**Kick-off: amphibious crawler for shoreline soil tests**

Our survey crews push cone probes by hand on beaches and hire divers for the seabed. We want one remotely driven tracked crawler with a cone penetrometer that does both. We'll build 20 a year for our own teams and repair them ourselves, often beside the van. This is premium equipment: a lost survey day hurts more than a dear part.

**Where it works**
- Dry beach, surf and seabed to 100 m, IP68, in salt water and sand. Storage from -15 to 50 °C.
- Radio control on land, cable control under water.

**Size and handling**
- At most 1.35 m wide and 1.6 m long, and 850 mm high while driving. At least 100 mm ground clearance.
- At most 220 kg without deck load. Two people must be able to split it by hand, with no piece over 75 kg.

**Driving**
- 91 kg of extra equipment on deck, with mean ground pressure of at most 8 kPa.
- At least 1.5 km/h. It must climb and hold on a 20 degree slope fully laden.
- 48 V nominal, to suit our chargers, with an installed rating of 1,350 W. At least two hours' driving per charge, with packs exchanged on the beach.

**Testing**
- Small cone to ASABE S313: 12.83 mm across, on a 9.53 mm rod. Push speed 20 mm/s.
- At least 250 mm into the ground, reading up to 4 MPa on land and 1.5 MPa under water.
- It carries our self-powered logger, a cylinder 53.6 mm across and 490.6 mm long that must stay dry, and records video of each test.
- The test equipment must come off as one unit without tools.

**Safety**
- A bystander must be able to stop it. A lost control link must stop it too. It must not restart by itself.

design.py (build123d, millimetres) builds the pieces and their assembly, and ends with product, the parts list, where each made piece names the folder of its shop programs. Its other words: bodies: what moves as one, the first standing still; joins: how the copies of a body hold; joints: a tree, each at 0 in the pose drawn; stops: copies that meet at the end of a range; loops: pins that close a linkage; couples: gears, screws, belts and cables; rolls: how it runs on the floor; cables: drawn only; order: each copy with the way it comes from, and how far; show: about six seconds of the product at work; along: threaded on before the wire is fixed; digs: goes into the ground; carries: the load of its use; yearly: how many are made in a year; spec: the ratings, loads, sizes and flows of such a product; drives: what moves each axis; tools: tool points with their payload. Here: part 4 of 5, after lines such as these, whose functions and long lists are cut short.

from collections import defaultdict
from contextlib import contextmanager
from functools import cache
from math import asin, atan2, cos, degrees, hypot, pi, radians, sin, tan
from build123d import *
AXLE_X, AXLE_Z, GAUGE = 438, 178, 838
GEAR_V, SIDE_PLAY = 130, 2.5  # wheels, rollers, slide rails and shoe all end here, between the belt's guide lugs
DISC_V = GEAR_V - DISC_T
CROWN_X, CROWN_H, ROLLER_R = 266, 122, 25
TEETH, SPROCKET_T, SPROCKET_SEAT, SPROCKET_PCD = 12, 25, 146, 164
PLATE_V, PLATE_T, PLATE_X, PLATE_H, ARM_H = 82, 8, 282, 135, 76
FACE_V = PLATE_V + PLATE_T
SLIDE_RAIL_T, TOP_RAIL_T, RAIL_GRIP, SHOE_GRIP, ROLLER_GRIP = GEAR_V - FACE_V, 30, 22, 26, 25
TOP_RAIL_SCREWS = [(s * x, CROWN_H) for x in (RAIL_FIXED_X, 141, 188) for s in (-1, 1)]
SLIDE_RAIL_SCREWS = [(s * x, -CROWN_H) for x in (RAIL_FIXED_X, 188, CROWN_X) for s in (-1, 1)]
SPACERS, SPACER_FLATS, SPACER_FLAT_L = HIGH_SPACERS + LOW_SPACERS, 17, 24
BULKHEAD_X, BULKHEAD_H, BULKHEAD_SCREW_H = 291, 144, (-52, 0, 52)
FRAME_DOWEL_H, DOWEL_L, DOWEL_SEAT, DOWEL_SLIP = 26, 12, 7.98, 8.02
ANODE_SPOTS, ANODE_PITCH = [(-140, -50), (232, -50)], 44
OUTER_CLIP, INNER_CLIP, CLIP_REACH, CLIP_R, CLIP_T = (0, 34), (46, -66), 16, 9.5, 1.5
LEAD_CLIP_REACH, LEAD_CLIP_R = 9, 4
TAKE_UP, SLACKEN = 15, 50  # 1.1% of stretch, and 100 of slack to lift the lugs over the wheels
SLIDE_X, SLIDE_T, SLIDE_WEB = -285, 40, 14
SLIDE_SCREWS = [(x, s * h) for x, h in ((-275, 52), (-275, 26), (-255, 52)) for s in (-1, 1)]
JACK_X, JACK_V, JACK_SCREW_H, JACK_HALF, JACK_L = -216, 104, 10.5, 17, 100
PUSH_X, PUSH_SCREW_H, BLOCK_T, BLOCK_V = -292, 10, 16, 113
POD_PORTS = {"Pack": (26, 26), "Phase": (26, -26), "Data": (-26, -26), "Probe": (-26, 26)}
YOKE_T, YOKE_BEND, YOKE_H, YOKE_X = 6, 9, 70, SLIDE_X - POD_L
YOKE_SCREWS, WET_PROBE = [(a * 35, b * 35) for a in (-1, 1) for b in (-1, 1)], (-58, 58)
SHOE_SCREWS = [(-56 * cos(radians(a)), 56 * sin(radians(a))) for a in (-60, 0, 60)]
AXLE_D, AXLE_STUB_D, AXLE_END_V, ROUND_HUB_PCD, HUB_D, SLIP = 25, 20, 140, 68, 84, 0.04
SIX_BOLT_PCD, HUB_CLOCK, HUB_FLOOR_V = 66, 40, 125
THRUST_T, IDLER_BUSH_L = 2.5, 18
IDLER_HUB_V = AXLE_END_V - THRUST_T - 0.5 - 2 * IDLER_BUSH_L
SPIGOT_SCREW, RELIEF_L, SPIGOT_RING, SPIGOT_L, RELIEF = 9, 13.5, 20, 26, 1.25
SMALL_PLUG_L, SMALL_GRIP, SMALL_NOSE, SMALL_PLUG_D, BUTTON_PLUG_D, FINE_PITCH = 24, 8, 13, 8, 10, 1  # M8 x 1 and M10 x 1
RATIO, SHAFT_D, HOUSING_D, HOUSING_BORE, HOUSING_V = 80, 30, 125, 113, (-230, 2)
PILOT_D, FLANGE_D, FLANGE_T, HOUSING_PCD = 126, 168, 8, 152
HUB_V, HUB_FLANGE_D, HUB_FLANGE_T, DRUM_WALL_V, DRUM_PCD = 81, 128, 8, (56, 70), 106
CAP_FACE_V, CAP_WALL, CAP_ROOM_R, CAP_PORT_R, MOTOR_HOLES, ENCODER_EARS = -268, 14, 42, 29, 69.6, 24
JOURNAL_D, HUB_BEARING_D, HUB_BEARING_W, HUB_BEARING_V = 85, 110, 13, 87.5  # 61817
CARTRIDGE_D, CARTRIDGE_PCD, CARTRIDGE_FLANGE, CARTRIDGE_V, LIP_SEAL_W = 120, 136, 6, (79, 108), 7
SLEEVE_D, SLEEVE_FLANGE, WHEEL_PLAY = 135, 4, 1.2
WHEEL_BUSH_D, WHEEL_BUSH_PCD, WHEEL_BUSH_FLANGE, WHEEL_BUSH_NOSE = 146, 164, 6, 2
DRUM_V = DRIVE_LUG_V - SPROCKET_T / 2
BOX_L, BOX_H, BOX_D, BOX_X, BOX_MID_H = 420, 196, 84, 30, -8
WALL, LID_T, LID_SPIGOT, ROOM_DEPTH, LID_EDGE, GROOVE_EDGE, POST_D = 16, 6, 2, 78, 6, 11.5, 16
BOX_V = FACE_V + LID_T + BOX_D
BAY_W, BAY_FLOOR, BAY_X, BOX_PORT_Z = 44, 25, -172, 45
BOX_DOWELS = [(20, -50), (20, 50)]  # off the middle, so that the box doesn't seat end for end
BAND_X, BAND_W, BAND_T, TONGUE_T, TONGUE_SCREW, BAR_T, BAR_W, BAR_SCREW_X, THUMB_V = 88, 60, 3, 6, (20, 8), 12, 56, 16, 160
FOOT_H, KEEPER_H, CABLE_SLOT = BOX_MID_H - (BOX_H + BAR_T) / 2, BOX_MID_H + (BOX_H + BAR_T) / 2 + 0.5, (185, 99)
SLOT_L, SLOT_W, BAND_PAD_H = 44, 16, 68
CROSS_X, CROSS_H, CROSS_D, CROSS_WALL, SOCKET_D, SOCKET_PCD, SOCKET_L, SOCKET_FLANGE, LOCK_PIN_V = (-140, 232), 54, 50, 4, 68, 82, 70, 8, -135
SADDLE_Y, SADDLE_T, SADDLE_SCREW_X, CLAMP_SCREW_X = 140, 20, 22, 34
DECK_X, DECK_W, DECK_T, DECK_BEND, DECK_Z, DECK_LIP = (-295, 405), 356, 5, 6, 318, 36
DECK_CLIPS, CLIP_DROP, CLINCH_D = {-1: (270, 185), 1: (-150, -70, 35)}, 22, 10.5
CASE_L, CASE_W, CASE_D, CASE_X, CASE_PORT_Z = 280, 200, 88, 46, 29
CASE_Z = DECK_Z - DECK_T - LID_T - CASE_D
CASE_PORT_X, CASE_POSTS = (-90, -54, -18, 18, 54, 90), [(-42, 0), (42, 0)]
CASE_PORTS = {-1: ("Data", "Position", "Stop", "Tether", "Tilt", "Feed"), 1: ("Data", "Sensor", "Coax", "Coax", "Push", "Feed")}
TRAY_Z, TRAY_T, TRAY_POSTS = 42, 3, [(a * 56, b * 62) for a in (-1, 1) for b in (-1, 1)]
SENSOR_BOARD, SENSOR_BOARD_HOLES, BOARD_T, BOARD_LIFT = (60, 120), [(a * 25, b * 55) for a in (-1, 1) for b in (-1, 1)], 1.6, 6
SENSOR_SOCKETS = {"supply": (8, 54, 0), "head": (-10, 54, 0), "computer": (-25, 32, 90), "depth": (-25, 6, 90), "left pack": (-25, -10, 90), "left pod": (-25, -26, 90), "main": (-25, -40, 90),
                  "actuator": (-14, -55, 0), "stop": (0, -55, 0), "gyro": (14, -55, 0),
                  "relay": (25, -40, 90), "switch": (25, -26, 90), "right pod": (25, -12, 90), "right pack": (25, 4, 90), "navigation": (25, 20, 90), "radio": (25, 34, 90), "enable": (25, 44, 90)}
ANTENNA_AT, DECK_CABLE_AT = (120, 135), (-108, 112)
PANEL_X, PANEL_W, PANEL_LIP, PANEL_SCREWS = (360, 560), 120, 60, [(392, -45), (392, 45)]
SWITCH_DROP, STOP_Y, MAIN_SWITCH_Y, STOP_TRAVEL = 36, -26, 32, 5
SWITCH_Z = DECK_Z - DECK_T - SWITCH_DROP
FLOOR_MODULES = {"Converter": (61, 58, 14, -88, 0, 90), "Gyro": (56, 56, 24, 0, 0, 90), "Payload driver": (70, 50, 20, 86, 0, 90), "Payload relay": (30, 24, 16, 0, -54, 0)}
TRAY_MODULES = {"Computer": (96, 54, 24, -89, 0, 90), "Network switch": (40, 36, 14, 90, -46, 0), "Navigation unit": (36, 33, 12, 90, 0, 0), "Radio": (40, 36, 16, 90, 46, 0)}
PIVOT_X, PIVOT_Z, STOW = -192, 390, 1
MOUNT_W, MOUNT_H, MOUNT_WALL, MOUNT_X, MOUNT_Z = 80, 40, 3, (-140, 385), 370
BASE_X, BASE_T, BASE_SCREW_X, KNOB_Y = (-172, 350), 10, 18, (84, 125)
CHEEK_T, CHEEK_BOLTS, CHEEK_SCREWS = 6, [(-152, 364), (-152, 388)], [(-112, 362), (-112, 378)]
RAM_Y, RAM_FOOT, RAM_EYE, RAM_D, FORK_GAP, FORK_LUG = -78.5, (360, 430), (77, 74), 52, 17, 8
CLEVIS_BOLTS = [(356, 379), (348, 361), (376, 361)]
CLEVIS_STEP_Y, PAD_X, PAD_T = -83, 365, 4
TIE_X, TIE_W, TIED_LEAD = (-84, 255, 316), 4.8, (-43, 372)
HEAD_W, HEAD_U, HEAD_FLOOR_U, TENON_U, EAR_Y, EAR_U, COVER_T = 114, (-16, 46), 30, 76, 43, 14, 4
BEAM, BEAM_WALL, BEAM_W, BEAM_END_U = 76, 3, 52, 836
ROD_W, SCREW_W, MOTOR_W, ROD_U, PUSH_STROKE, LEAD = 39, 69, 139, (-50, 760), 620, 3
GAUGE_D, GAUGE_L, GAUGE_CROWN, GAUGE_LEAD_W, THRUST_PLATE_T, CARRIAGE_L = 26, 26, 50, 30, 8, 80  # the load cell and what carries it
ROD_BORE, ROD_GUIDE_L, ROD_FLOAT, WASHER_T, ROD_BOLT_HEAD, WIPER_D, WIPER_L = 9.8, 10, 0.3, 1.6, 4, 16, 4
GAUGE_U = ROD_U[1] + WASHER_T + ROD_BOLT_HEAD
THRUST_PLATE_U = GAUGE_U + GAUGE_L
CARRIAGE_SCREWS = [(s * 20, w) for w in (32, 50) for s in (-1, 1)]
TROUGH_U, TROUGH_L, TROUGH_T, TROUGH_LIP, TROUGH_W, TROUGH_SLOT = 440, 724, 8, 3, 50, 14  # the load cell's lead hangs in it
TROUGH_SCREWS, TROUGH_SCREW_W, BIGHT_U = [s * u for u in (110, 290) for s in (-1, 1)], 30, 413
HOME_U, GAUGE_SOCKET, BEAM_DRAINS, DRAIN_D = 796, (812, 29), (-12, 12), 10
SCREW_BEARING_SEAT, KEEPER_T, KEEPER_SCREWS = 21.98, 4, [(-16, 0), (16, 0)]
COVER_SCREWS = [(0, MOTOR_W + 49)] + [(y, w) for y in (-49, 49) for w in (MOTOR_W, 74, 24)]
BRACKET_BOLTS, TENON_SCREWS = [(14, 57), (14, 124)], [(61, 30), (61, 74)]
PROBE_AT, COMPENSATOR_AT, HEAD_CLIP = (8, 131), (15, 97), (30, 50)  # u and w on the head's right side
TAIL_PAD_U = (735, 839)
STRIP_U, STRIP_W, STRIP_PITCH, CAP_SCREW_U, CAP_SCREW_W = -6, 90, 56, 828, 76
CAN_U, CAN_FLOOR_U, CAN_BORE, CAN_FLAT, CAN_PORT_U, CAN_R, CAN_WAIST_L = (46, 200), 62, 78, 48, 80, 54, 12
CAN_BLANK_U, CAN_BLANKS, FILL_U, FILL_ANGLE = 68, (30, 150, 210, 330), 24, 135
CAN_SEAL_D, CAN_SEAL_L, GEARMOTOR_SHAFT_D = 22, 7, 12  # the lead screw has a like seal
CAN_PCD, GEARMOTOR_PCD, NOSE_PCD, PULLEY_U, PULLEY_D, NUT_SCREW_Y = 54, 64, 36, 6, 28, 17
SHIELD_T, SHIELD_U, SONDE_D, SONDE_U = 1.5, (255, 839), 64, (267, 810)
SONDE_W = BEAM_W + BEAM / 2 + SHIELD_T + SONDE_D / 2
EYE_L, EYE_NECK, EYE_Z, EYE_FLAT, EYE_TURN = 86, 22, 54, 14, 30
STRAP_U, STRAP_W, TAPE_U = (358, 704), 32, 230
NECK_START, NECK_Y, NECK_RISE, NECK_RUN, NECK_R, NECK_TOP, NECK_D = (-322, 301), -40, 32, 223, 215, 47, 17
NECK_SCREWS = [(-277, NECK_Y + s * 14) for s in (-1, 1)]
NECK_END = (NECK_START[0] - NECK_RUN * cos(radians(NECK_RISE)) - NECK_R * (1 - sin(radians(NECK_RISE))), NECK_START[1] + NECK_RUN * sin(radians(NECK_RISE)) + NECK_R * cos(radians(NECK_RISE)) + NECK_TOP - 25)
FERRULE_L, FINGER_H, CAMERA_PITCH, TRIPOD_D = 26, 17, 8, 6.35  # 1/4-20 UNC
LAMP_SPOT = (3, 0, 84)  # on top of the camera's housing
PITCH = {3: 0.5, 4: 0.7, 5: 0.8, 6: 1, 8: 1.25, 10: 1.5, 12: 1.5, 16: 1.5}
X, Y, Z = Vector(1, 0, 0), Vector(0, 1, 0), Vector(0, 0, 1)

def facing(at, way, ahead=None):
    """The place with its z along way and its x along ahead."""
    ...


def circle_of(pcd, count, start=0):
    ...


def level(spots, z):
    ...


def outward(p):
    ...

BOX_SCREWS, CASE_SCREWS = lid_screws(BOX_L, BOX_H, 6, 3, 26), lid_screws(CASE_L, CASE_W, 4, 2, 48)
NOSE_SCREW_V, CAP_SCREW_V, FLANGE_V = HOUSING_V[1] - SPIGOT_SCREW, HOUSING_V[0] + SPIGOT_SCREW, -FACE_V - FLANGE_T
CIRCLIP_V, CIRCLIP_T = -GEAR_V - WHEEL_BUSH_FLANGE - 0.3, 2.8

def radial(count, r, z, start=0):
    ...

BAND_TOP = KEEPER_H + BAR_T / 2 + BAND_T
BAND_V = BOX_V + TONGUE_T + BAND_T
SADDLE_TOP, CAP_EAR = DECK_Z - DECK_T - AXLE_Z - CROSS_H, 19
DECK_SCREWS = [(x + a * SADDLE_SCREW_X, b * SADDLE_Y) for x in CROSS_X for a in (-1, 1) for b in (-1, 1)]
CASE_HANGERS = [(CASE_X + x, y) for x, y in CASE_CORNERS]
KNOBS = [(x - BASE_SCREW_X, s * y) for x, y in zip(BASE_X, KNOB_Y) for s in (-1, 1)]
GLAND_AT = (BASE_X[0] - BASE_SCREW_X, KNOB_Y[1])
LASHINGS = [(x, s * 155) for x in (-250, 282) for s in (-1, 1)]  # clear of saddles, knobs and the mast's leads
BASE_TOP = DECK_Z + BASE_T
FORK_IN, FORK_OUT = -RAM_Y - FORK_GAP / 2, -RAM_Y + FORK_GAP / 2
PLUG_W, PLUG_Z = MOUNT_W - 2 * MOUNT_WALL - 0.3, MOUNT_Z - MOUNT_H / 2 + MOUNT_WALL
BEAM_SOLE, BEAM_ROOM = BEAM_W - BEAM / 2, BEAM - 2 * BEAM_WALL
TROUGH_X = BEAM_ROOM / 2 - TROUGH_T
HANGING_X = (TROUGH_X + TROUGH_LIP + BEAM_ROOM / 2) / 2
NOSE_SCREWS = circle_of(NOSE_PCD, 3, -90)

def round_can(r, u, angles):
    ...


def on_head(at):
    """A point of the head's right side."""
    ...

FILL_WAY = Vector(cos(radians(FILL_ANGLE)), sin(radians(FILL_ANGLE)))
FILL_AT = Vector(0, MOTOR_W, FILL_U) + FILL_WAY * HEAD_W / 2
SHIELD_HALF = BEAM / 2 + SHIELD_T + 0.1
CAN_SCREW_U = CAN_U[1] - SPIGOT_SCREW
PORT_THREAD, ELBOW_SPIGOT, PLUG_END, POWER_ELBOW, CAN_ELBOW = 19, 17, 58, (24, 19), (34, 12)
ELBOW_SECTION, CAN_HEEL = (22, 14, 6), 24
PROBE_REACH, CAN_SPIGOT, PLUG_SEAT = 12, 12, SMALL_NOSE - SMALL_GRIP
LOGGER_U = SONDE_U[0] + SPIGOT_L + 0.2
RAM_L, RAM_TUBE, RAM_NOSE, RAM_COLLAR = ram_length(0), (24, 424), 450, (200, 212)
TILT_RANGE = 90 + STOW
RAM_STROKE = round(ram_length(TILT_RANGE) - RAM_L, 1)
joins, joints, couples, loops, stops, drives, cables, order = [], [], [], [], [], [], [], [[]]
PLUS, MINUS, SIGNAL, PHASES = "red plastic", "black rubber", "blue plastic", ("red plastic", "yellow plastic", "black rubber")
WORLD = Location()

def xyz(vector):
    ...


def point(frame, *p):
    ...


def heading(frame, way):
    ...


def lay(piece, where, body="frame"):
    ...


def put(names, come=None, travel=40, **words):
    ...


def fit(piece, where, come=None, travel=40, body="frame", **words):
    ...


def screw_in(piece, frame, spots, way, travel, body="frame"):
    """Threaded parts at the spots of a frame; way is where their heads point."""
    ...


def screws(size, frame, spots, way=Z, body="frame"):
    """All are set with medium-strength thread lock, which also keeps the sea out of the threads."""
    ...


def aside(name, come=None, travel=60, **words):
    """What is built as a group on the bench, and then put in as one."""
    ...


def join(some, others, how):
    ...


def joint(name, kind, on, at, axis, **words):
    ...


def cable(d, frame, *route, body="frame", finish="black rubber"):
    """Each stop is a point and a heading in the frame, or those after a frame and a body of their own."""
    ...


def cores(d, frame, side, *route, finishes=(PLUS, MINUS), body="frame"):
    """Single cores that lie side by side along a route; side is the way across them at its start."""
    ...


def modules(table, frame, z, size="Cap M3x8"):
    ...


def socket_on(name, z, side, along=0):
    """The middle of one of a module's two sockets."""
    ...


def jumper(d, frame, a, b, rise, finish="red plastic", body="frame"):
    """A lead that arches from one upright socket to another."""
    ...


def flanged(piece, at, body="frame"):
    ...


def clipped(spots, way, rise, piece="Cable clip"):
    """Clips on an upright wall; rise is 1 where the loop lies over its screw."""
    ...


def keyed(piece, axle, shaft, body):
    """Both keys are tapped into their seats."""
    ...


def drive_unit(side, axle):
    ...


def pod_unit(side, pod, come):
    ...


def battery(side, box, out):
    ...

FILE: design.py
def pontoon(side, s, **arrival):
    out = Y * s
    spot = lambda x, v, h: Vector(x, s * (GAUGE / 2 + v), AXLE_Z + h)
    spots = lambda v, some: [spot(x, v, h) for x, h in some]
    upright = lambda x, v, h: facing(spot(x, v, h), -Y, X)
    lying = lambda x, v, h, f=1: facing(spot(x, v, h), out * f, X * -s * f)
    axle, idle = (facing(spot(x, 0, 0), out, X) for x in (AXLE_X, -AXLE_X))
    wheel, slide, idler, inner = (f"{side} {n}" for n in ("track", "tension", "idler", "inner wheel"))
    mid_v, slide_plates, sprockets, jack_blocks, carried = PLATE_V + PLATE_T / 2, {}, {}, {}, {}

    def frame_screws(f):
        screws("Button M8x20", WORLD, spots(f * FACE_V, SPACERS + [(BULKHEAD_X, h) for h in BULKHEAD_SCREW_H]), out * f)

    def slide_side(f, piece):
        slide_plates[f] = fit(piece, upright(0, f * (mid_v + PLATE_T), 0), out * f, 20, slide)
        screws("Button M8x30", WORLD, spots(f * (FACE_V + PLATE_T), SLIDE_SCREWS), out * f, slide)

    with aside(f"{side} pontoon", **arrival):
        plates = {-1: fit("Inner plate", upright(0, -mid_v, 0))}
        clipped(spots(-PLATE_V, [INNER_CLIP]), out, 1)
        shaft = drive_unit(side, axle)
        sleeve = fit("Wheel sleeve", axle, -out, 150)
        screws("Button M6x20", axle, level(circle_of(HOUSING_PCD, 8), FLANGE_V - SLEEVE_FLANGE), -Z)
        with aside(inner, -out, 140):
            inner_disc = fit("Inner disc", axle * facing((0, 0, -DISC_V), -Z), body=inner)
            bush = axle * facing((0, 0, -GEAR_V), -Z)
            fit("Wheel bush", bush, -out, 25, inner)
            screws("Button M5x20", bush, level(circle_of(WHEEL_BUSH_PCD, 6), WHEEL_BUSH_FLANGE), Z, inner)
        join(fit("Disc circlip", axle * Pos(0, 0, CIRCLIP_V - CIRCLIP_T), -out, 120), sleeve, "snap")
        with aside(f"{side} end cap", -out, 50):
            fit("End cap", axle)
            fit("Housing O ring", axle * Pos(0, 0, HOUSING_V[0] + SPIGOT_RING), out, 12)
            flanged("Power connector", axle * facing((-CAP_PORT_R, 0, CAP_FACE_V), -Z, -X))
            screw_in("Vent plug", axle, [(CAP_PORT_R, 0, CAP_FACE_V)], -Z, 15)
        screws("Sunk M5x12", axle, radial(4, HOUSING_D / 2 - 0.3, CAP_SCREW_V, 45), outward)
        keyed("Hub key", axle, shaft, wheel)
        with aside(f"{side} drum", out, 210):
            fit("Drum", axle, body=wheel)
            journal = fit("Six bolt hub", axle, out, 20, wheel)
            screws("Sunk M8x20", axle, level(circle_of(DRUM_PCD, 6), DRUM_WALL_V[1] + HUB_FLANGE_T), Z, wheel)
            for f in (-1, 1):
                sprockets[f] = fit("Sprocket", axle * facing((0, 0, f * DRUM_V), Z * f), out * f, 60, wheel)
                screws("Cap M6x30", axle, level(circle_of(SPROCKET_PCD, 6), f * (DRUM_V + SPROCKET_T - 4)), Z * f, wheel)
        fit("End washer", axle * Pos(0, 0, HUB_FLOOR_V), out, 20, wheel)
        screws("Button M8x16", axle, [(0, 0, HUB_FLOOR_V + 3)], Z, wheel)
        fit("Frame spacer", [facing(p, out) for p in spots(0, SPACERS)], out, 20)
        with aside(f"{side} bulkhead", out, 180):
            bulkhead = fit("Bulkhead", facing(spot(BULKHEAD_X, 0, 0), X, Y))
            for f in (-1, 1):
                join(fit("Dowel", [facing(spot(BULKHEAD_X, f * (PLATE_V - DOWEL_L / 2), a * FRAME_DOWEL_H), out * f) for a in (-1, 1)], out * f, 10), bulkhead, "press")
        frame_screws(-1)
        pod = facing(spot(SLIDE_X, 0, 0), -X, out)
        pod_unit(side, pod, out)
        slide_side(-1, "Clamp plate")
        with aside(f"{side} outer plate", out, 60):
            plates[1] = fit("Outer plate", upright(0, mid_v, 0))
            join(fit("Slot grommet", facing(spot(CABLE_SLOT[0], PLATE_V, CABLE_SLOT[1]), out, X), -out, 12), plates[1], "press")
            clipped(spots(PLATE_V, [OUTER_CLIP]), -out, 1)
            join(fit("Dowel", [facing(spot(BOX_X + x, PLATE_V, BOX_MID_H + y), out) for x, y in BOX_DOWELS], out, 15), plates[1], "press")
            for piece, h in (("Battery foot", FOOT_H), ("Battery keeper", KEEPER_H)):
                fit(piece, [facing(spot(a * BAND_X, FACE_V, h), Z, out) for a in (-1, 1)], out, 10)
                screws("Cap M6x20", WORLD, spots(PLATE_V, [(a * BAND_X + b * BAR_SCREW_X, h) for a in (-1, 1) for b in (-1, 1)]), -out)
        frame_screws(1)
        with aside(f"{side} hub bearing", out, 55):
            cartridge, at = fit("Bearing cartridge", axle), axle * Pos(0, 0, HUB_BEARING_V)
            join(fit("Hub seal", axle * facing((0, 0, CARTRIDGE_V[0] + LIP_SEAL_W), -Z), -out, 10), cartridge, "press")
            rings = put(lay("Hub bearing outer", at) + lay("Hub bearing inner", at, wheel), out, 25)
        join(rings[:1], cartridge, "press")
        join(rings[1:], journal, "press")  # the cartridge is drawn on by a sleeve on this ring
        screws("Button M5x16", axle, level(circle_of(CARTRIDGE_PCD, 6), FACE_V + CARTRIDGE_FLANGE))
        join(fit("Hub seal", at * Pos(0, 0, HUB_BEARING_W), out, 35), cartridge, "press")
        slide_side(1, "Tension plate")

        # Rails, rollers and jacks, on the outside of each plate
        for f, name in ((1, "outer"), (-1, "inner")):
            way = out * f
            for piece, some in (("Slide rail", SLIDE_RAIL_SCREWS), ("Top rail", TOP_RAIL_SCREWS)):
                fit(piece, lying(0, f * FACE_V, 0, f), way, 110)
                screws("Button M8x30", WORLD, spots(f * (FACE_V + RAIL_GRIP), some), way)
            for x, end in ((-CROWN_X, "front"), (CROWN_X, "rear")):
                roller = f"{side} {name} {end} roller"
                carried[roller] = fit("Return roller", facing(spot(x, f * (FACE_V + 0.3), CROWN_H), way), way, 45, roller) + sprockets[f]
                screw_in("Shoulder screw", WORLD, [spot(x, f * (FACE_V + ROLLER_GRIP), CROWN_H)], way, 42)
                joint(roller, "hinge", "frame", spot(x, f * FACE_V, CROWN_H), -Y)
            jack, face = f"{side} {name} jack", spot(PUSH_X + BLOCK_T / 2, f * JACK_V, 0)
            with aside(jack, way, 30):
                jack_blocks[f] = fit("Jack block", lying(JACK_X, f * FACE_V, 0, f))
                stud = fit("Jack screw", facing(spot(JACK_X + BLOCK_T / 2, f * JACK_V, 0), X, Z), X, JACK_L + 2)
                nut = fit("Lock nut", facing(face, X, Z), -X, 40, jack)
                fit("Push block", lying(PUSH_X, f * (FACE_V + PLATE_T), 0, f), -X, 30, slide)
            screws("Button M6x30", WORLD, spots(f * BLOCK_V, [(JACK_X, a * JACK_SCREW_H) for a in (-1, 1)]), way)
            screws("Button M5x20", WORLD, spots(f * BLOCK_V, [(PUSH_X, a * PUSH_SCREW_H) for a in (-1, 1)]), way, slide)
            # The screw stands fast in its block, and the nut on it pushes the slide.
            joint(jack, "screw", "frame", face, X, pitch=PITCH[8], range=[-TAKE_UP * 360 / PITCH[8], SLACKEN * 360 / PITCH[8]], holds_by=nut + stud, after={slide: -TAKE_UP})

        # Idler
        fit("Idler axle", idle, out, 200, slide)
        fit("End washer", idle * facing((0, 0, -FACE_V), -Z), -out, 10, slide)
        screws("Button M8x16", idle, [(0, 0, -FACE_V - 3)], -Z, slide)
        fit("Thrust washer", idle * Pos(0, 0, FACE_V + PLATE_T), out, 40, slide)
        with aside(f"{side} idler", out, 45):
            seat_ = idle * Rot(0, 0, (s + 1) * -HUB_CLOCK)
            hub = fit("Round hub", seat_, body=idler)
            for v, f in ((IDLER_HUB_V, -1), (IDLER_HUB_V + IDLER_BUSH_L, 1)):
                join(fit("Idler bush", seat_ * Pos(0, 0, v), out * f, 35, idler), hub, "press")
            idler_disc = fit("Idler disc", seat_ * Pos(0, 0, DISC_V), -out, 35, idler)
            screws("Sunk M5x25", seat_, level(circle_of(ROUND_HUB_PCD, 6, HUB_CLOCK), GEAR_V + 6), Z, idler)
        fit("Thrust washer", idle * Pos(0, 0, AXLE_END_V - THRUST_T), out, 20, slide)
        fit("End washer", idle * Pos(0, 0, AXLE_END_V), out, 20, slide)
        screws("Button M8x16", idle, [(0, 0, AXLE_END_V + 3)], Z, slide)
        shoe = idle * facing((0, 0, -FACE_V), -Z, X)
        fit("Guide shoe", shoe, -out, 20, slide)
        screws("Button M8x45", shoe, level(SHOE_SCREWS, SHOE_GRIP), Z, slide)
        screw_in("Lock nut", shoe, level(SHOE_SCREWS, -YOKE_T), -Z, 16, slide)

        # Outer drive wheel
        fit("Drive disc", axle * Pos(0, 0, DISC_V), out, 30, wheel)
        screws("Sunk M8x30", axle, level(circle_of(SIX_BOLT_PCD, 6, HUB_CLOCK), GEAR_V), Z, wheel)

        for x in CROSS_X:
            flange = facing(spot(x, -FACE_V, CROSS_H), -out, X if x < 0 else -X)
            fit("Tube socket", flange, -out, 20)
            screws("Cap M8x16", flange, level(circle_of(SOCKET_PCD, 4, 45), SOCKET_FLANGE))
        fit("Anode", [facing(p, -out) for p in spots(-FACE_V, ANODE_SPOTS)], -out, 20)
        screws("Cap M5x16", WORLD, spots(-FACE_V - 10, [(x + a * ANODE_PITCH / 2, h) for x, h in ANODE_SPOTS for a in (-1, 1)]), -out)
        track = fit("Track", upright(0, 0, 0), in_place="wound")  # worked on sideways with the idler drawn back; it circulates with the sprockets

        battery(side, facing(spot(BOX_X, BOX_V, BOX_MID_H), -out, X), out)
        for x in (-BAND_X, BAND_X):
            with aside(f"{side} band at {x}", path=[xyz(Z * 10), xyz(out * 60)]):
                band = fit("Battery band", facing(spot(x, BAND_V, BAND_TOP), -out, -Z))
                join(fit("Band pad", facing(spot(x, BOX_V + TONGUE_T, BAND_PAD_H), -out, -Z), -out, 10), band, "glue")
                fit("Band tongue", upright(x, BOX_V + TONGUE_T / 2, FOOT_H + BAR_T / 2), -out, 10)
                screws("Button M5x8", WORLD, spots(BAND_V, [(x + a * TONGUE_SCREW[0], FOOT_H + BAR_T / 2 + TONGUE_SCREW[1]) for a in (-1, 1)]), out)
            fit("Thumb screw", facing(spot(x, THUMB_V, BAND_TOP), Z), path=[xyz(Z * 13), xyz(out * 60)])

    joint(slide, "slide", "frame", spot(SLIDE_X, 0, 0), X, range=[-TAKE_UP, SLACKEN], holds_by=slide_plates[1] + plates[1],
          after={f"{side} {name} jack": SLACKEN * 360 / PITCH[8] for name in ("outer", "inner")})
    stops.append({"joint": slide, "at": SLACKEN, "between": slide_plates[1] + jack_blocks[1]})
    joint(idler, "hinge", slide, idle.position, -Y)
    joint(inner, "hinge", "frame", axle.position, -Y)
    carried |= {idler: idler_disc + sprockets[1], inner: inner_disc + sprockets[-1]}
    couples.extend({"follows": follower, "drive": wheel, "between": between, "belt": track[0]} for follower, between in carried.items())

    # Leads of the pontoon, as x, v, h
    run = lambda d, *route: cable(d, WORLD, *[(WORLD, stop[2] if len(stop) > 2 else "frame", spot(*stop[0]), (stop[1][0], s * stop[1][1], stop[1][2])) for stop in route])
    pod_plug, pack_x, pack_h = SLIDE_X + SLIDE_WEB + PLUG_END, BOX_X + BAY_X + POWER_ELBOW[0], BOX_MID_H + BOX_H / 2 + POWER_ELBOW[1]
    case_v, case_h, aft, fore, inboard = (CASE_W - GAUGE) / 2 + PLUG_END, CASE_Z + CASE_PORT_Z - AXLE_Z, (1, 0, 0), (-1, 0, 0), (0, -1, 0)
    (slot_x, slot_h), motor_v = CABLE_SLOT, CAP_FACE_V - POWER_ELBOW[1]
    in_clip = lambda at, f: (at[0], f * (PLATE_V - CLIP_R), at[1] + CLIP_REACH)
    # Both pods are alike, so the right one lies upside down: each lead comes to its own plug, from above or from below.
    up = round(heading(pod, Y).Z)
    plug = {service: (pod_plug, v, up * h) for service, (v, h) in POD_PORTS.items()}
    bight = {1: {"Pack": (-110, 36, 30), "Data": (-110, -20, -40), "Phase": (-90, -5, -56), "Probe": (-186, -30, 54)},
             -1: {"Pack": (-110, 46, -22), "Data": (-100, -10, 30), "Phase": (-90, 5, 10), "Probe": (-180, -56, 20)}}[up]
    run(10, ((pack_x, 130, pack_h), aft), ((0, 130, 111), aft), ((112, 130, 109), aft), ((150, 123, 100), (1, -0.5, -0.1)), ((slot_x - 10, mid_v, slot_h), inboard), ((140, 44, 68), (-1, 0, -0.5)),
        (in_clip(OUTER_CLIP, 1), fore), (bight["Pack"], (-1, -0.3, -0.1)), (plug["Pack"], fore, slide))
    run(8, ((pack_x, 140, pack_h), aft), ((-20, 141, 110), aft), ((20, 141, 99), aft), ((62, 141, 109), aft), ((125, 141, 108), aft), ((172, 130, 100), (1, -0.6, 0)), ((slot_x + 10, mid_v, slot_h), inboard),
        ((160, -30, 76), (-0.4, -1, -0.2)), ((CASE_X + CASE_PORT_X[-1], -110, case_h), inboard), ((CASE_X + CASE_PORT_X[-1], case_v, case_h), inboard))
    run(8, (plug["Data"], aft, slide), (bight["Data"], aft), ((CASE_X + CASE_PORT_X[0], -mid_v, 20), (0, -1, 0.5)), ((CASE_X + CASE_PORT_X[0], case_v, case_h), inboard))
    run(12, (plug["Phase"], aft, slide), (bight["Phase"], (1, -0.6, -0.1)), (in_clip(INNER_CLIP, -1), aft), ((125, -100, -38), (1, -0.9, 0.3)), ((215, -205, -10), (1, -1.1, 0.15)),
        ((320, motor_v, 0), aft), ((AXLE_X - CAP_PORT_R - POWER_ELBOW[0], motor_v, 0), aft))
    run(5, ((YOKE_X + 24, *WET_PROBE), aft, slide), ((-330, -56, 74), (1, 0, 0.5), slide), ((-260, -52, 80), aft, slide), (bight["Probe"], (0.3, 0, -1), slide), (plug["Probe"], fore, slide))


def electronics(case):
    floor, shelf = CASE_D - ROOM_DEPTH, TRAY_Z + TRAY_T
    with aside("electronics", -Z, 30):
        fit("Electronics tub", case)
        modules(FLOOR_MODULES, case, floor)
        screw_in("Tray spacer", case, level(TRAY_POSTS, floor), Z, 80)
        fit("Pressure post", [case * Pos(x, y, floor) for x, y in CASE_POSTS], Z, 80)
        fit("Electronics tray", case * Pos(0, 0, TRAY_Z), Z, 50)
        screws("Cap M3x8", case, level(TRAY_POSTS, shelf))
        modules(TRAY_MODULES, case, shelf, "Cap M3x6")
        screw_in("Board spacer", case, level(SENSOR_BOARD_HOLES, shelf), Z, 50)
        fit("Sensor board", case * Pos(0, 0, shelf + BOARD_LIFT), Z, 40)
        screws("Cap M3x6", case, level(SENSOR_BOARD_HOLES, shelf + BOARD_LIFT + BOARD_T))
        screw_in("Vent plug", case, [(CASE_L / 2, 0, CASE_PORT_Z)], X, 15)
        screw_in("Pressure sensor", case, [(-CASE_L / 2, 0, CASE_PORT_Z)], -X, 25)
        for part, travel in (("connector", 25), ("plug", 20)):
            for s, services in CASE_PORTS.items():
                for x, service in zip(CASE_PORT_X, services):
                    screw_in(f"{service} {part}", case, [(x, s * CASE_W / 2, CASE_PORT_Z)], Y * s, travel)
        fit("Electronics O ring", case * Pos(0, 0, CASE_D - 0.75), Z, 10)
        fit("Electronics lid", case * Pos(0, 0, CASE_D), Z, 10)
        screws("Sunk M4x16", case, level(CASE_SCREWS, CASE_D + LID_T))
    tail = lambda s, k: ((CASE_PORT_X[k], s * (CASE_W / 2 - PORT_THREAD), CASE_PORT_Z), Y * -s)
    pcb = lambda name: (*SENSOR_SOCKETS[name][:2], shelf + BOARD_LIFT + BOARD_T)
    low = lambda name, side, along=0: socket_on(name, floor, side, along)
    high = lambda name, side, along=0: socket_on(name, shelf, side, along)
    up_the_wall = lambda x, s: ((x, s * 74, shelf), Z)
    power, signal = {"finish": PLUS}, {"finish": SIGNAL}

    def to_board(name, x, s, *route, d=2, finish="blue plastic"):
        a, b, _ = pcb(name)
        cable(d, case, *route, up_the_wall(x, s), (((x + a) / 2, (s * 74 + b) / 2, 72), (a - x, b - s * 74, 0)), (pcb(name), -Z), finish=finish)

    for s, side, x in ((-1, "left", 36), (1, "right", 42)):
        cores(3, case, X, tail(s, 5), ((72, s * 68, 35), -X), ((20, s * 70, 37), -X), ((-44, s * 40, 37), (-1, s * -1.2, 0)), (low("Converter", -1, s * 10), -Z))
        to_board(f"{side} pack", x, s, tail(s, 5), ((74, s * 73, 37), (-1, 0, 0.1)))
        to_board(f"{side} pod", -70, s, tail(s, 0))
        cable(2, case, tail(s, 0), up_the_wall(-90, s), ((-100, s * 45, 76), (-0.3, -s, 0)), (high("Computer", 1, s * 15), -Z), **signal)
        cores(2, case, X, tail(s, 4), ((66, s * 68, 29), (1, -s, 0)), ((74, s * 36, 38), (-0.1, -s, 0)), (low("Payload driver", 1, s * 12), -Z))
    for name, s, k, shift in (("actuator", -1, 1, 6), ("stop", -1, 2, 6), ("main", -1, 2, -6), ("head", 1, 1, 6)):
        to_board(name, CASE_PORT_X[k] + shift, s, tail(s, k))
    to_board("supply", -30, 1, (low("Converter", 1), Z), ((-100, 40, 34), (0.4, 1, 0)), ((-62, 72, 34), X), d=3, **power)
    to_board("enable", 48, 1, (low("Payload driver", 1), Z), ((52, 40, 37), (-0.3, 1, 0)))
    to_board("relay", 36, -1, (low("Payload relay", -1, 4), Z), ((18, -65, 35), (1, -0.3, 0)))
    cable(2, case, tail(1, 4), ((70, 70, 25), (1, -0.5, 0)), ((100, 44, 37), (0.4, -1, 0)), (low("Payload driver", -1, 15), -Z), **signal)
    to_board("gyro", 28, -1, (low("Gyro", -1), Z), ((30, -30, 38), -Y))
    to_board("depth", -40, -1, ((PORT_THREAD - CASE_L / 2, 0, CASE_PORT_Z), X), ((-100, -40, 33), (0.4, -1, 0)), ((-64, -72, 34), X))
    cable(3, case, tail(-1, 3), up_the_wall(CASE_PORT_X[3], -1), ((58, -64, 70), X), (high("Network switch", -1), -Z), **signal)
    cable(2, case, tail(1, 2), up_the_wall(-6, 1), ((50, 66, 72), X), (high("Radio", 1), -Z))
    cable(2, case, tail(1, 3), up_the_wall(26, 1), ((62, 40, 74), (0.7, -1, 0)), (high("Navigation unit", 1, 6), -Z))
    cable(2, case, (low("Payload driver", -1, -15), Z), ((92, -46, 36), (-0.7, -1, 0)), ((64, -70, 36), (-1, -0.3, 0)), up_the_wall(48, -1), ((0, -68, 74), -X), ((-48, -40, 78), (-0.6, 1, 0)),
          (high("Computer", -1, -6), -Z), **signal)
    cable(3, case, (low("Converter", -1, -2), Z), ((-52, -14, 37), (0.3, -1, 0)), ((-22, -40, 37), (1, -0.3, 0)), (low("Payload relay", 1, -4), -Z), **power)
    cable(3, case, (low("Payload relay", 1, 4), Z), ((22, -44, 37), (1, 0.1, 0)), ((88, -20, 39), (1, 0.8, 0)), (low("Payload driver", -1, -2), -Z), **power)
    cable(3, case, (low("Converter", -1, 2), Z), ((-52, 14, 37), (0.3, 1, 0)), ((0, 40, 37), X), ((88, 20, 39), (1, -0.8, 0)), (low("Payload driver", -1, 2), -Z), finish=MINUS)
    jumper(3, case, pcb("computer"), high("Computer", -1, 18), 78)
    jumper(2, case, pcb("switch"), high("Network switch", 1, -5), 74)
    jumper(2, case, pcb("radio"), high("Radio", -1, -5), 74)
    jumper(2, case, pcb("navigation"), high("Navigation unit", 1, -5), 70)
    jumper(2, case, high("Radio", -1, 6), high("Network switch", 1, 6), 78, **signal)
    jumper(3, case, high("Computer", -1, -18), high("Network switch", 1), 75, **signal)


def bay():
    with aside("deck", Y, 90):
        deck = fit("Deck", facing((0, 0, DECK_Z), -Z, Y))
        join(fit("Grommet", [Pos(DECK_CABLE_AT[0], s * DECK_CABLE_AT[1], DECK_Z) for s in (-1, 1)], Z, 12), deck, "snap")
        join(fit("Clinch nut", [facing((x, y, DECK_Z - DECK_T), -Z) for x, y in KNOBS + LASHINGS], -Z, 10), deck, "press")
        screw_in("Lashing eye", WORLD, level(LASHINGS, DECK_Z), Z, 15)
        for s, xs in DECK_CLIPS.items():
            clipped([(x, s * DECK_W / 2, DECK_Z - CLIP_DROP) for x in xs], Y * s, -1, "Lead strap")  # opened by hand when the mast comes off
        screw_in("Antenna", WORLD, [(*ANTENNA_AT, DECK_Z)], Z, 15)
        screw_in("Small panel nut", WORLD, [(*ANTENNA_AT, DECK_Z - DECK_T)], -Z, 9)
        electronics(Pos(CASE_X, 0, CASE_Z))
        screws("Sunk M6x25", WORLD, level(CASE_HANGERS, DECK_Z))
        for x in CROSS_X:
            seats = [facing((x, s * SADDLE_Y, AXLE_Z + CROSS_H), -Y, X) for s in (-1, 1)]
            saddles = fit("Saddle", seats, -Z, 40)
            screws("Sunk M6x16", WORLD, [(a, b, DECK_Z) for a, b in DECK_SCREWS if abs(a - x) < CROSS_D])
            tube = fit("Cross tube", facing((x, 0, AXLE_Z + CROSS_H), -Y, X), -Z, 40)
            join(saddles + fit("Saddle cap", seats, -Z, 40), tube, "clamp")
            for at in seats:
                screws("Cap M6x30", at, [(a * CLAMP_SCREW_X, -CAP_EAR, 0) for a in (-1, 1)], -Y)
        fit("Neck foot", facing((NECK_START[0], NECK_Y, NECK_START[1]), -Y, X), -Z, 30)
        screws("Sunk M6x16", WORLD, level(NECK_SCREWS, DECK_Z))
        fit("Switch panel", facing((0, 0, DECK_Z - DECK_T), -Z, X), -Z, 20)
        screws("Button M8x20", WORLD, level(PANEL_SCREWS, DECK_Z))
        screw_in("Lock nut", WORLD, level(PANEL_SCREWS, DECK_Z - 2 * DECK_T), -Z, 14)
        stop, main = (facing((PANEL_X[1], y, SWITCH_Z), X) for y in (STOP_Y, MAIN_SWITCH_Y))
        button = put(lay("Stop body", stop) + lay("Stop button", stop, "stop button"), X, 30)
        switch = put(lay("Main switch body", main) + lay("Main switch knob", main, "main switch"), X, 30)
        for at in (stop, main):
            screw_in("Large panel nut", at, [(0, 0, -DECK_T)], -Z, 26)
        for piece, at in (("Button plug", stop), ("Small plug", main)):
            screw_in(piece, at, [(0, 0, -PORT_THREAD)], -Z, 10)
    joint("stop button", "slide", "frame", stop.position, -X, range=[0, STOP_TRAVEL], holds_by=button[::-1])
    stops.extend({"joint": "stop button", "at": at, "between": button[::-1]} for at in (0, STOP_TRAVEL))
    joint("main switch", "hinge", "frame", main.position, X, holds_by=switch[::-1])


MAST = facing((PIVOT_X, 0, PIVOT_Z), (cos(radians(STOW)), 0, -sin(radians(STOW))), Y)
RAM_PIN = Vector(RAM_FOOT[0], RAM_Y, RAM_FOOT[1])
RAM_TIP = point(MAST, RAM_Y, RAM_EYE[1], RAM_EYE[0])
RAM = facing(RAM_PIN, RAM_TIP - RAM_PIN, Z)

def mast():
    along, above = heading(MAST, Z), heading(MAST, Y)
    at = lambda w, u=0: MAST * Pos(0, w, u)
    can, screw, front, back = at(MOTOR_W), at(SCREW_W), HEAD_U[0] - COVER_T, THRUST_PLATE_U + THRUST_PLATE_T
    with aside("mast", Z, 60):
        head = fit("Head", MAST, body="mast")
        for u in (HEAD_FLOOR_U + 7, HEAD_FLOOR_U):
            outer = lay("Screw bearing outer", at(SCREW_W, u), "mast")
            put(outer + lay("Screw bearing inner", at(SCREW_W, u), "lead screw"), -along, 70)
            join(outer, head, "press")
        keeper = screw * facing((0, 0, HEAD_FLOOR_U), -Z)
        fit("Bearing keeper", keeper, -along, 55, "mast")
        screws("Sunk M4x12", keeper, level(KEEPER_SCREWS, KEEPER_T), Z, "mast")
        join(fit("Screw shaft seal", at(SCREW_W, TENON_U - CAN_SEAL_L), along, 12, "mast"), head, "press")
        with aside("motor can", along, 50):
            shell = fit("Motor can", can, body="mast")
            join(fit("Can shaft seal", at(MOTOR_W, CAN_U[0] - 6), -along, 12, "mast"), shell, "press")
            motor = put(lay("Gearmotor case", can, "mast") + lay("Gearmotor shaft", can, "push motor"), along, 200)
            screws("Cap M4x12", can, level(circle_of(GEARMOTOR_PCD, 4), CAN_FLOOR_U + 5), Z, "mast")
            port = can * facing((0, CAN_FLAT, CAN_PORT_U), Y, Z)
            connector = flanged("Can connector", port, "mast")
            join(fit("Connector tape", port * facing((7.5 - CAN_HEEL, 0, CAN_ELBOW[1]), X, Y), body="mast", in_place="wound"), connector, "tie")
            screws("Button M3x6", can, round_can(CAN_R, CAN_BLANK_U, CAN_BLANKS), outward, "mast")
            with aside("can cap", along, 30):
                fit("Can cap", can, body="mast")
                fit("Can O ring", at(MOTOR_W, CAN_U[1] - SPIGOT_RING), -along, 10, "mast")
            screws("Sunk M4x16", can, radial(4, CAN_FLAT - 0.3, CAN_SCREW_U, 45), outward, "mast")
            fit("Can face O ring", at(MOTOR_W, CAN_U[0] + 0.75), -along, 10, "mast")
        screws("Cap M5x25", can, level(circle_of(CAN_PCD, 4, 45), HEAD_FLOOR_U), -Z, "mast")
        with aside("screw and rod", along, 860):
            fit("Carriage", at(0, THRUST_PLATE_U - CARRIAGE_L), body="push")
            with aside("rod", along, 860):
                fit("Push rod", at(ROD_W), body="push")
                fit("Rod washer", at(ROD_W, ROD_U[1]), along, 10, "push")
                fit("Rod bolt", at(ROD_W, ROD_U[1] + WASHER_T), along, 14, "push")
            with aside("load cell", along, 30):
                fit("Thrust plate", at(0, THRUST_PLATE_U), body="push")
                fit("Load cell", at(ROD_W, GAUGE_U), -along, 20, "push")
                screws("Cap M6x16", MAST, [(0, ROD_W, back)], Z, "push")
            screws("Cap M5x20", MAST, level(CARRIAGE_SCREWS, back), Z, "push")
            nut, lead = lay("Lead nut", at(SCREW_W, back), "push"), lay("Lead screw", screw, "lead screw")
            put(nut + lead, along, 820)
            screws("Cap M5x12", screw, [(s * NUT_SCREW_Y, 0, back + 6) for s in (-1, 1)], Z, "push")
        with aside("belt and pulleys", -along, 60):
            pulleys = put(lay("Screw pulley", screw, "lead screw") + lay("Motor pulley", can, "push motor"))
            belt = fit("Timing belt", MAST, body="mast", in_place="wound")  # looped over the loose pulleys; its teeth are left off
        screw_in("Lock nut", screw, [(0, 0, PULLEY_U)], -Z, 30, "lead screw")
        screw_in("Pulley washer", can, [(0, 0, PULLEY_U)], -Z, 30, "push motor")
        screws("Cap M4x12", can, [(0, 0, PULLEY_U - 1)], -Z, "push motor")
        fit("Head O ring", at(0, HEAD_U[0] + 0.75), -along, 40, "mast")
        fit("Head cover", at(0, front), -along, 40, "mast")
        screws("Cap M5x12", MAST, level(COVER_SCREWS, front), -Z, "mast")
        nose = MAST * facing((0, ROD_W, front), -Z, -X)
        with aside("nose", -along, 40):
            bush = fit("Nose bush", nose, body="mast")
            join(fit("Rod wiper", nose * Pos(0, 0, 16 - WIPER_L), -along, 8, "mast"), bush, "press")
        screws("Sunk M4x30", nose, level(NOSE_SCREWS, 16), Z, "mast")
        screw_in("Cone", MAST, [(0, ROD_W, ROD_U[0])], -Z, 15, "push")
        with aside("beam", along, 800):
            beam = fit("Beam", at(BEAM_W), body="mast")
            fit("Trough rail", [MAST * facing((TROUGH_X, BEAM_W, TROUGH_U), X, Z * s) for s in (-1, 1)], along, 770, "mast")
            screws("Sunk M4x10", MAST, [(BEAM / 2, BEAM_W + TROUGH_SCREW_W, TROUGH_U + u) for u in TROUGH_SCREWS], X, "mast")
            clips = [(BEAM / 2, BEAM_W - TROUGH_SCREW_W, TROUGH_U + u) for u in TROUGH_SCREWS]
            fit("Lead clip", [MAST * facing(p, X, -Z) for p in clips], Y, 10, "mast")
            screws("Button M4x12", MAST, [Vector(p) + X * CLIP_T for p in clips], X, "mast")
        sockets = [(BEAM / 2, GAUGE_SOCKET[1], GAUGE_SOCKET[0]), (BEAM / 2, BEAM_W, HOME_U), on_head(PROBE_AT)]
        fit("Gauge socket", MAST * facing(sockets[0], X), body="mast", path=[xyz(Y * -17), xyz(along * 40)])
        for piece, spot, travel in zip(("Socket nut", "Home switch", "Temperature probe"), sockets, (15, 6, 15)):
            screw_in(piece, MAST, [spot], X, travel, "mast")
        screw_in("Small plug", MAST, [Vector(p) + X * PLUG_SEAT for p in sockets], X, 10, "mast")
        fit("Beam cap", at(BEAM_W, BEAM_END_U), along, 25, "mast")
        shield = fit("Beam shield", MAST * facing((0, BEAM_W + BEAM / 2 + SHIELD_T, 0), -Y, X), above, 30, "mast")
        for s in (-1, 1):
            screws("Button M5x12", MAST, [(s * BEAM / 2, w, u) for u, w in TENON_SCREWS], X * s, "mast")
            screws("Button M5x16", MAST, [(s * SHIELD_HALF, CAP_SCREW_W, CAP_SCREW_U)], X * s, "mast")
        fit("Tilt bracket", facing(MAST.position, -Y, along), -Y, 20, "mast")
        screws("Button M8x20", MAST, [(-HEAD_W / 2 - 8, w, u) for u, w in BRACKET_BOLTS], -X, "mast")
        fit("Strip anode", MAST * facing((-HEAD_W / 2, STRIP_W, STRIP_U), -X, Y), -Y, 20, "mast")
        screws("Sunk M4x12", MAST, [(-HEAD_W / 2 - 4, STRIP_W + s * STRIP_PITCH / 2, STRIP_U) for s in (-1, 1)], -X, "mast")
        screw_in("Compensator", MAST, [on_head(COMPENSATOR_AT)], X, 18, "mast")
        screw_in("Oil plug", MAST, [FILL_AT], FILL_WAY, 12, "mast")
        fit("Cable clip", MAST * facing(on_head(HEAD_CLIP), X, Y), Y, 20, "mast")
        screws("Button M4x10", MAST, [Vector(on_head(HEAD_CLIP)) + X * CLIP_T], X, "mast")
        join(fit("Tail pad", MAST * facing((0, BEAM_SOLE, sum(TAIL_PAD_U) / 2), -Y, X), -above, 10, "mast"), beam, "glue")
        join(fit("Beam strap", at(0, TAPE_U), body="mast", in_place="tied"), beam, "tie")
        with aside("sonde", above, 20):
            tube = fit("Sonde tube", at(SONDE_W), body="mast")
            for piece, u, f in (("Sonde cap", SONDE_U[0], -1), ("Sonde eye", SONDE_U[1], 1)):
                end = MAST * facing((0, SONDE_W, u), Z * f, X * f)
                with aside(piece.lower(), along * f, 30):
                    fit(piece, end * Rot(0, 0, EYE_TURN * (f > 0)), body="mast")
                    fit("Sonde O ring", end * Pos(0, 0, -SPIGOT_RING), along * -f, 12, "mast")
                    if f < 0:
                        screw_in("Pressure sensor", end, [(0, 0, 12)], Z, 25, "mast")
                screws("Sunk M4x12", end, radial(3, SONDE_D / 2 - 0.5, -SPIGOT_SCREW, 30), outward, "mast")
                if f < 0:
                    fit("Sonde logger", at(SONDE_W, LOGGER_U), along, 530, "mast")
        join(fit("Sonde tape", at(SONDE_W, SONDE_U[0] - 7), body="mast", in_place="wound"), ["Sonde cap-1"], "tie")
        join(fit("Strap", [at(0, u) for u in STRAP_U], body="mast", in_place="tied"), tube + shield, "tie")
    joint("tilt", "hinge", "frame", MAST.position, -Y, range=[0, TILT_RANGE])
    joints[-1]["moves"] = "mast"
    joint("push", "slide", "mast", at(ROD_W).position, -along, range=[0, PUSH_STROKE], after={"actuator": RAM_STROKE})
    joint("lead screw", "hinge", "mast", screw.position, along)
    joint("push motor", "hinge", "mast", can.position, along)
    couples.append({"follows": "lead screw", "drive": "push", "ratio": 360 / LEAD, "between": lead + nut, "unit": True})
    couples.append({"follows": "push motor", "drive": "lead screw", "between": pulleys[::-1], "belt": belt[0]})
    # 1.5 N m less belt, seal, thread and carriage; the screw locks itself.
    # The vehicle holds down 750 N on land and 330 N under water, so the computer ends a push when the load cell reads 600 N or 250 N, or the vehicle pitches by 1 degree.
    drives.append({"joint": "push", "by": motor, "rated": 800, "peak": 1300, "speed": 20})
    # The wiper's drag is tared while the cone is still clear of the bottom.
    cores(2, can, X, ((0, CAN_FLAT - CAN_SPIGOT, CAN_PORT_U), -Y), ((0, 28, CAN_PORT_U + 9), Z), ((0, 26, CAN_PORT_U + 60), (0, -0.3, 1)), finishes=(PLUS, MINUS, SIGNAL), body="mast")
    for y, finish in ((-2, "red plastic"), (2, "blue plastic")):
        cable(2, MAST, ((y, SONDE_W, SONDE_U[0] + 7), Z), ((y, SONDE_W, LOGGER_U), Z), body="mast", finish=finish)


def payload():
    side = lambda x, y, z: facing((x, y, z), -Y, X)
    with aside("payload", Z, 60):
        fit("Mount rail", Pos(0, 0, MOUNT_Z))
        fit("Rail plug", Pos(BASE_X[1], 0, PLUG_Z), X, 80)
        fit("Cheek plug", Pos(CHEEK_SCREWS[0][0], 0, PLUG_Z), -X, 45)
        fit("Rail post", Pos(BASE_X[1], 0, BASE_TOP), -Z, 20)
        with aside("pedestal", -X, 20):
            pedestal = fit("Pedestal", side(PIVOT_X, 0, PIVOT_Z))
            for s in (-1, 1):
                join(fit("Pivot bush", facing((PIVOT_X, s * MOUNT_W / 2, PIVOT_Z), Y * s), Y * s, 20), pedestal, "press")
        for s in (-1, 1):
            fit("Mount cheek", side(MOUNT_X[0], s * (MOUNT_W + CHEEK_T) / 2, MOUNT_Z), Y * s, 10)
            for size, spots in (("Button M8x20", CHEEK_BOLTS), ("Button M5x20", CHEEK_SCREWS)):
                screws(size, WORLD, [(x, s * (MOUNT_W / 2 + CHEEK_T), z) for x, z in spots], Y * s)
        fit("Base plate", [Pos(x, 0, DECK_Z) for x in BASE_X], -Z, 10)
        for x, size in zip(BASE_X, ("Sunk M8x25", "Sunk M8x50")):
            screws(size, WORLD, [(x + s * BASE_SCREW_X, 0, DECK_Z) for s in (-1, 1)], -Z)
        fit("Cable gland", Pos(*GLAND_AT, BASE_TOP), Y, 35)
        screw_in("Small panel nut", WORLD, [(*GLAND_AT, DECK_Z)], -Z, 9)
        fit("Foot clevis", side(RAM_FOOT[0], 0, RAM_FOOT[1]), -Y, 10)
        screws("Cap M8x60", WORLD, [(x, CLEVIS_STEP_Y, z) for x, z in CLEVIS_BOLTS], -Y)
        join(fit("Rest pad", Pos(PAD_X, 0, MOUNT_Z + MOUNT_H / 2), Z, 10), ["Mount rail-1"], "glue")
        join(fit("Cable tie", [facing((x, 0, MOUNT_Z), X, Y) for x in TIE_X], in_place="tied"), ["Mount rail-1"], "tie")
        mast()
        fit("Pivot pin", side(PIVOT_X, 0, PIVOT_Z), -Y, 120, "mast")
        for s in (-1, 1):
            screw_in("Pivot washer", WORLD, [(PIVOT_X, s * HEAD_W / 2, PIVOT_Z)], Y * s, 10, "mast")
            screws("Button M6x12", WORLD, [(PIVOT_X, s * (HEAD_W / 2 + WASHER_T), PIVOT_Z)], Y * s, "mast")
        with aside("actuator", path=[xyz(Z * 8), xyz(Z * 20)]):
            ram = put([n for piece in ("tube", "foot", "nose") for n in lay(f"Actuator {piece}", RAM, "actuator swing")] + lay("Actuator rod", RAM, "actuator"))
            join(fit("Hose clamp", RAM * Pos(0, 0, RAM_TUBE[1] - 13), body="actuator swing", in_place="opened"), ram[:1], "clamp")
        for pin, body in ((RAM_PIN, "frame"), (RAM_TIP, "mast")):
            screw_in("Shoulder screw", WORLD, [(pin.X, -FORK_OUT - FORK_LUG, pin.Z)], -Y, 42, body)
    fit("Hand knob", [Pos(x, y, BASE_TOP) for x, y in KNOBS[:2]], path=[xyz(Z * 21), xyz(X * -90)])
    screw_in("Hand knob", WORLD, level(KNOBS[2:], BASE_TOP), Z, 22)
    joint("actuator swing", "hinge", "frame", RAM_PIN, Y, range=[-1, 10])
    joint("actuator", "slide", "actuator swing", RAM_PIN, heading(RAM, Z), range=[0, RAM_STROKE])
    loops.append({"between": ["actuator", "mast"], "at": xyz(RAM_TIP), "axis": xyz(Y)})
    stops.extend({"joint": "actuator", "at": at, "between": [ram[-1], ram[0]]} for at in (0, RAM_STROKE))
    drives.append({"joint": "actuator", "by": [ram[0], ram[-1]], "rated": 2000, "peak": 3000, "speed": 15, "brake": True})


def camera():
    root, top = facing((NECK_START[0], NECK_Y, NECK_START[1]), -Y, X), Pos(NECK_END[0], NECK_Y, NECK_END[1])
    pivot = top * Pos(0, 0, FERRULE_L + FINGER_H)
    put(lay("Gooseneck", root) + lay("Neck ferrule", top), (-cos(radians(NECK_RISE)), 0, sin(radians(NECK_RISE))), 15)
    mount = fit("Camera mount", top * Pos(0, 0, FERRULE_L), Z, 10)
    eye = fit("Camera", pivot * Rot(0, CAMERA_PITCH, 0), Z, 25, "camera")
    screw_in("Camera screw", pivot, [(0, 7.5, 0)], Y, 25)
    screw_in("Lamp", pivot * Rot(0, CAMERA_PITCH, 0), [LAMP_SPOT], Z, 10, "camera")
    joint("camera", "hinge", "frame", pivot.position, Y, range=[-99, 80], holds_by=eye + mount)


def deck_leads():
    port = lambda s, k: ((CASE_X + CASE_PORT_X[k], s * (CASE_W / 2 + PLUG_END), CASE_Z + CASE_PORT_Z), Y * -s)
    on_mast = lambda y, w, u, way: (MAST, "mast", (y, w, u), way)
    hole_x, hole_y = DECK_CABLE_AT
    outlet = (RAM, "actuator swing", (RAM_D / 2 + 7, 0, 18.5), (1, 0, -0.8))
    tied = [((x, *TIED_LEAD), -X) for x in TIE_X]
    in_clips = lambda s, which, way, dy=0, dz=0: [((x, s * (DECK_W / 2 + CLIP_R) + dy, DECK_Z - CLIP_DROP - CLIP_REACH + dz), way) for x in DECK_CLIPS[s][which]]
    # Actuator power, and its position lead along the rail
    cable(8, WORLD, outlet, ((392, -78, 466), (1, 0, -0.3)), ((428, -78, 405), -Z), ((428, -84, 325), -Z), ((385, -150, 268), (-1, -0.9, 0)), ((330, -190, 274), (-1, -0.1, 0.2)), *in_clips(-1, slice(2), -X, dz=3),
          ((124, -206, 274), (-1, -0.1, -0.5)), ((102, -188, 252), (-0.3, 1, -0.4)), port(-1, 4), finish="grey plastic")
    cable(5, WORLD, (RAM, "actuator swing", (-RAM_D / 2, 0, 20), (-1, 0.5, 0.6)), ((332, -54, 386), (-0.6, 0.7, -0.8)), tied[2], ((286, -45, 380), -X), tied[1], ((200, -46, 362), -X), ((98, -46, 378), -X), ((15, -46, 369), -X), ((-50, -46, 382), -X), ((-74, -43, 375), (-1, 0, -0.4)), (tied[0][0], (-1, -0.3, -0.2)),
          ((-97, -66, 366), (0, -1, -0.4)), ((hole_x, -hole_y, DECK_Z), -Z), ((-70, -150, 280), (1, -0.5, 0)), ((-24, -196, 266), (1, -0.2, -0.5)), port(-1, 1), finish="grey plastic")
    # Push motor: lead, moulded splice, and round the head to its clip. From there 315 hang free to the deck's grommet, which is 185 away with the mast upright.
    top, (clip_x, clip_w, clip_u) = MOTOR_W + CAN_FLAT + CAN_ELBOW[1], Vector(on_head(HEAD_CLIP)) + (CLIP_R, 0, CLIP_REACH)
    cable(9, MAST, ((0, top, CAN_PORT_U + CAN_ELBOW[0]), Z), ((-16, 191, 225), (-0.2, -0.15, 1)), ((-50, 166, 335), (-0.2, -0.4, 1)), ((-66, 110, 402), (-0.8, -0.7, 0)), ((-112, 80, 352), (-0.1, 0, -1)), ((-76, 100, 287), (0.3, 0.4, -1)), body="mast")
    cable(24, MAST, ((-76, 100, 287), (0.1, 0.42, -1)), ((-56, 160, 146), (0.2, 0.47, -1)), ((-40, 182, 96), (0.5, 0.35, -1)), body="mast")
    cable(9, WORLD, on_mast(-40, 182, 96, (0.5, 0.35, -1)), on_mast(0, 201, 48, X), on_mast(65, 140, 50, -Y), on_mast(clip_x - 2, clip_w, clip_u, -Y),
          ((-135, 66, 392), (0.5, 0, -1)), ((-78, 68, 360), X), ((-32, 108, 364), (0, 1, 0.1)), ((-72, 138, 368), (-1, -0.2, 0)), ((hole_x, hole_y, DECK_Z), -Z),
          ((-50, 150, 274), (1, 0.5, -0.1)), ((0, 182, 273), (1, 0.5, 0.15)), *in_clips(1, slice(2, 3), X), ((82, 200, 268), (1, 0, -0.5)), port(1, 4))
    # Load cell: its lead hangs in the trough as a loop, from the thrust plate's tab and from its socket. With the mast upright the bight is lowest, and rolls 310 down at a full stroke.
    back, leg, plug_x = THRUST_PLATE_U + THRUST_PLATE_T, TROUGH_W / 2 - 1.6, BEAM / 2 + PLUG_SEAT + SMALL_PLUG_L
    across = Vector(HANGING_X, BEAM_W - GAUGE_LEAD_W).normalized()
    riding = [((0, GAUGE_LEAD_W, THRUST_PLATE_U), Z), ((0, GAUGE_LEAD_W, back + 1), Z), (Vector(0, GAUGE_LEAD_W, back + 12) + across * 11, across), (Vector(HANGING_X, BEAM_W, back + 12) - across * 11, across),
              ((HANGING_X, BEAM_W, back + 1), -Z), ((HANGING_X, BEAM_W, THRUST_PLATE_U - 2), -Z), ((HANGING_X, BEAM_W + leg, BIGHT_U + PUSH_STROKE / 2), -Z)]
    cable(3, MAST, *[(MAST, "push", *stop) for stop in riding], ((HANGING_X, BEAM_W + leg, BIGHT_U), -Z), ((HANGING_X, BEAM_W, BIGHT_U - leg), -Y), ((HANGING_X, BEAM_W - leg, BIGHT_U), Z),
          ((HANGING_X, GAUGE_SOCKET[1], GAUGE_SOCKET[0] - 5.5), Z), body="mast", finish="grey plastic")
    # Sensor harness: two plugs at the beam's tail join in a moulded splice, whose lead runs forward in clips; the temperature probe has a lead of its own.
    # Both loop to the gland, which stands by the pivot's axis, and go down one hole in the deck that their plug passes.
    side, lead_w, clips = BEAM / 2 + LEAD_CLIP_R, BEAM_W - TROUGH_SCREW_W + LEAD_CLIP_REACH, sorted(TROUGH_U + u for u in TROUGH_SCREWS)
    splice = [(side + 2, lead_w, clips[-1] + 12), (side + 10, lead_w + 2, clips[-1] + 36)]
    for u, w in (GAUGE_SOCKET, (HOME_U, BEAM_W)):
        cable(3, MAST, ((plug_x, w, u), X), ((plug_x + 12, w, u - 12), -Z), (splice[1], (-1, -0.2, -1.2)), body="mast", finish="grey plastic")
    cable(10, MAST, *[(p, Vector(splice[1]) - splice[0]) for p in splice], body="mast")
    along_beam = sorted([(side, u) for u in clips] + [(side + 4.5, u) for u in STRAP_U], key=lambda stop: -stop[1])
    beam_lead = [on_mast(*splice[0], (-0.3, 0, -1)), *[on_mast(x, lead_w, u, -Z) for x, u in along_beam], on_mast(60, 26, 96, (0.5, -0.1, -1)), on_mast(74, 28, 60, (0, 0.6, -1)), on_mast(clip_x + 4.5, clip_w, clip_u, Y),
                 on_mast(88, 90, 44, (0.5, 1, -0.2)), on_mast(98, 116, 10, -Z), on_mast(100, 108, -22, (0, -0.6, -1)), on_mast(100, 76, -47, -Y), on_mast(104, 57, -14, (0.2, -0.4, 1))]
    probe_lead = [on_mast(HEAD_W / 2 + PLUG_SEAT + SMALL_PLUG_L, PROBE_AT[1], PROBE_AT[0], X), on_mast(104, 128, -8, (0.3, -0.5, -1)), on_mast(107, 108, -16, -Y)]
    for start, k in ((beam_lead, -1), (probe_lead, 1)):
        cable(4, WORLD, *start, ((GLAND_AT[0] + 2.1 * k, GLAND_AT[1] - 3, 420), (0, 0.2, -1)), ((GLAND_AT[0] + 2.1 * k, GLAND_AT[1], 380), -Z),
              ((GLAND_AT[0] + 2.1 * k, GLAND_AT[1], 305), -Z), ((-196 + 2.1 * k, 146, 282), (0, 1, -0.4)), ((-186 - 2 * k, 178 + 2 * k, 273), (0.7, 1, 0)), *in_clips(1, slice(2), X, dy=2.1 * k),
              ((-26, 198 + 2 * k, 264), (1, 0, -0.6)), port(1, 1), finish="grey plastic")
    # Antenna: one coaxial lead to the radio, one to the satellite receiver
    cable(5, WORLD, ((ANTENNA_AT[0] - 3, ANTENNA_AT[1], DECK_Z - 12), -Z), ((84, 160, 280), (-1, 0.8, 0)), ((42, 192, 262), (-1, 0, -0.5)), port(1, 2))
    cable(5, WORLD, ((ANTENNA_AT[0] + 3, ANTENNA_AT[1], DECK_Z - 12), -Z), ((112, 158, 274), (-0.6, 1, -0.2)), ((78, 186, 258), (-1, 0, -0.5)), port(1, 3))
    # Stop button and main switch share a plug at the case, and each has a small one of its own.
    for d, y, shift in ((6, STOP_Y, 0), (4, MAIN_SWITCH_Y, 5)):
        cable(d, WORLD, ((PANEL_X[1] - PORT_THREAD - SMALL_PLUG_L, y, SWITCH_Z), -X), ((420, y - 6, SWITCH_Z), (-1, -0.2, 0)), ((326 - shift, -110, 262), (-0.4, -1, -0.1)), ((300, -178 + shift, 271), (-0.7, -0.8, 0.15)),
              *in_clips(-1, slice(2), -X, dy=shift - 1, dz=0.4 * shift - 4), ((100, -188 + shift, 274), -X), ((48, -200 + shift, 264), (-1, 0, -0.6)), port(-1, 2))
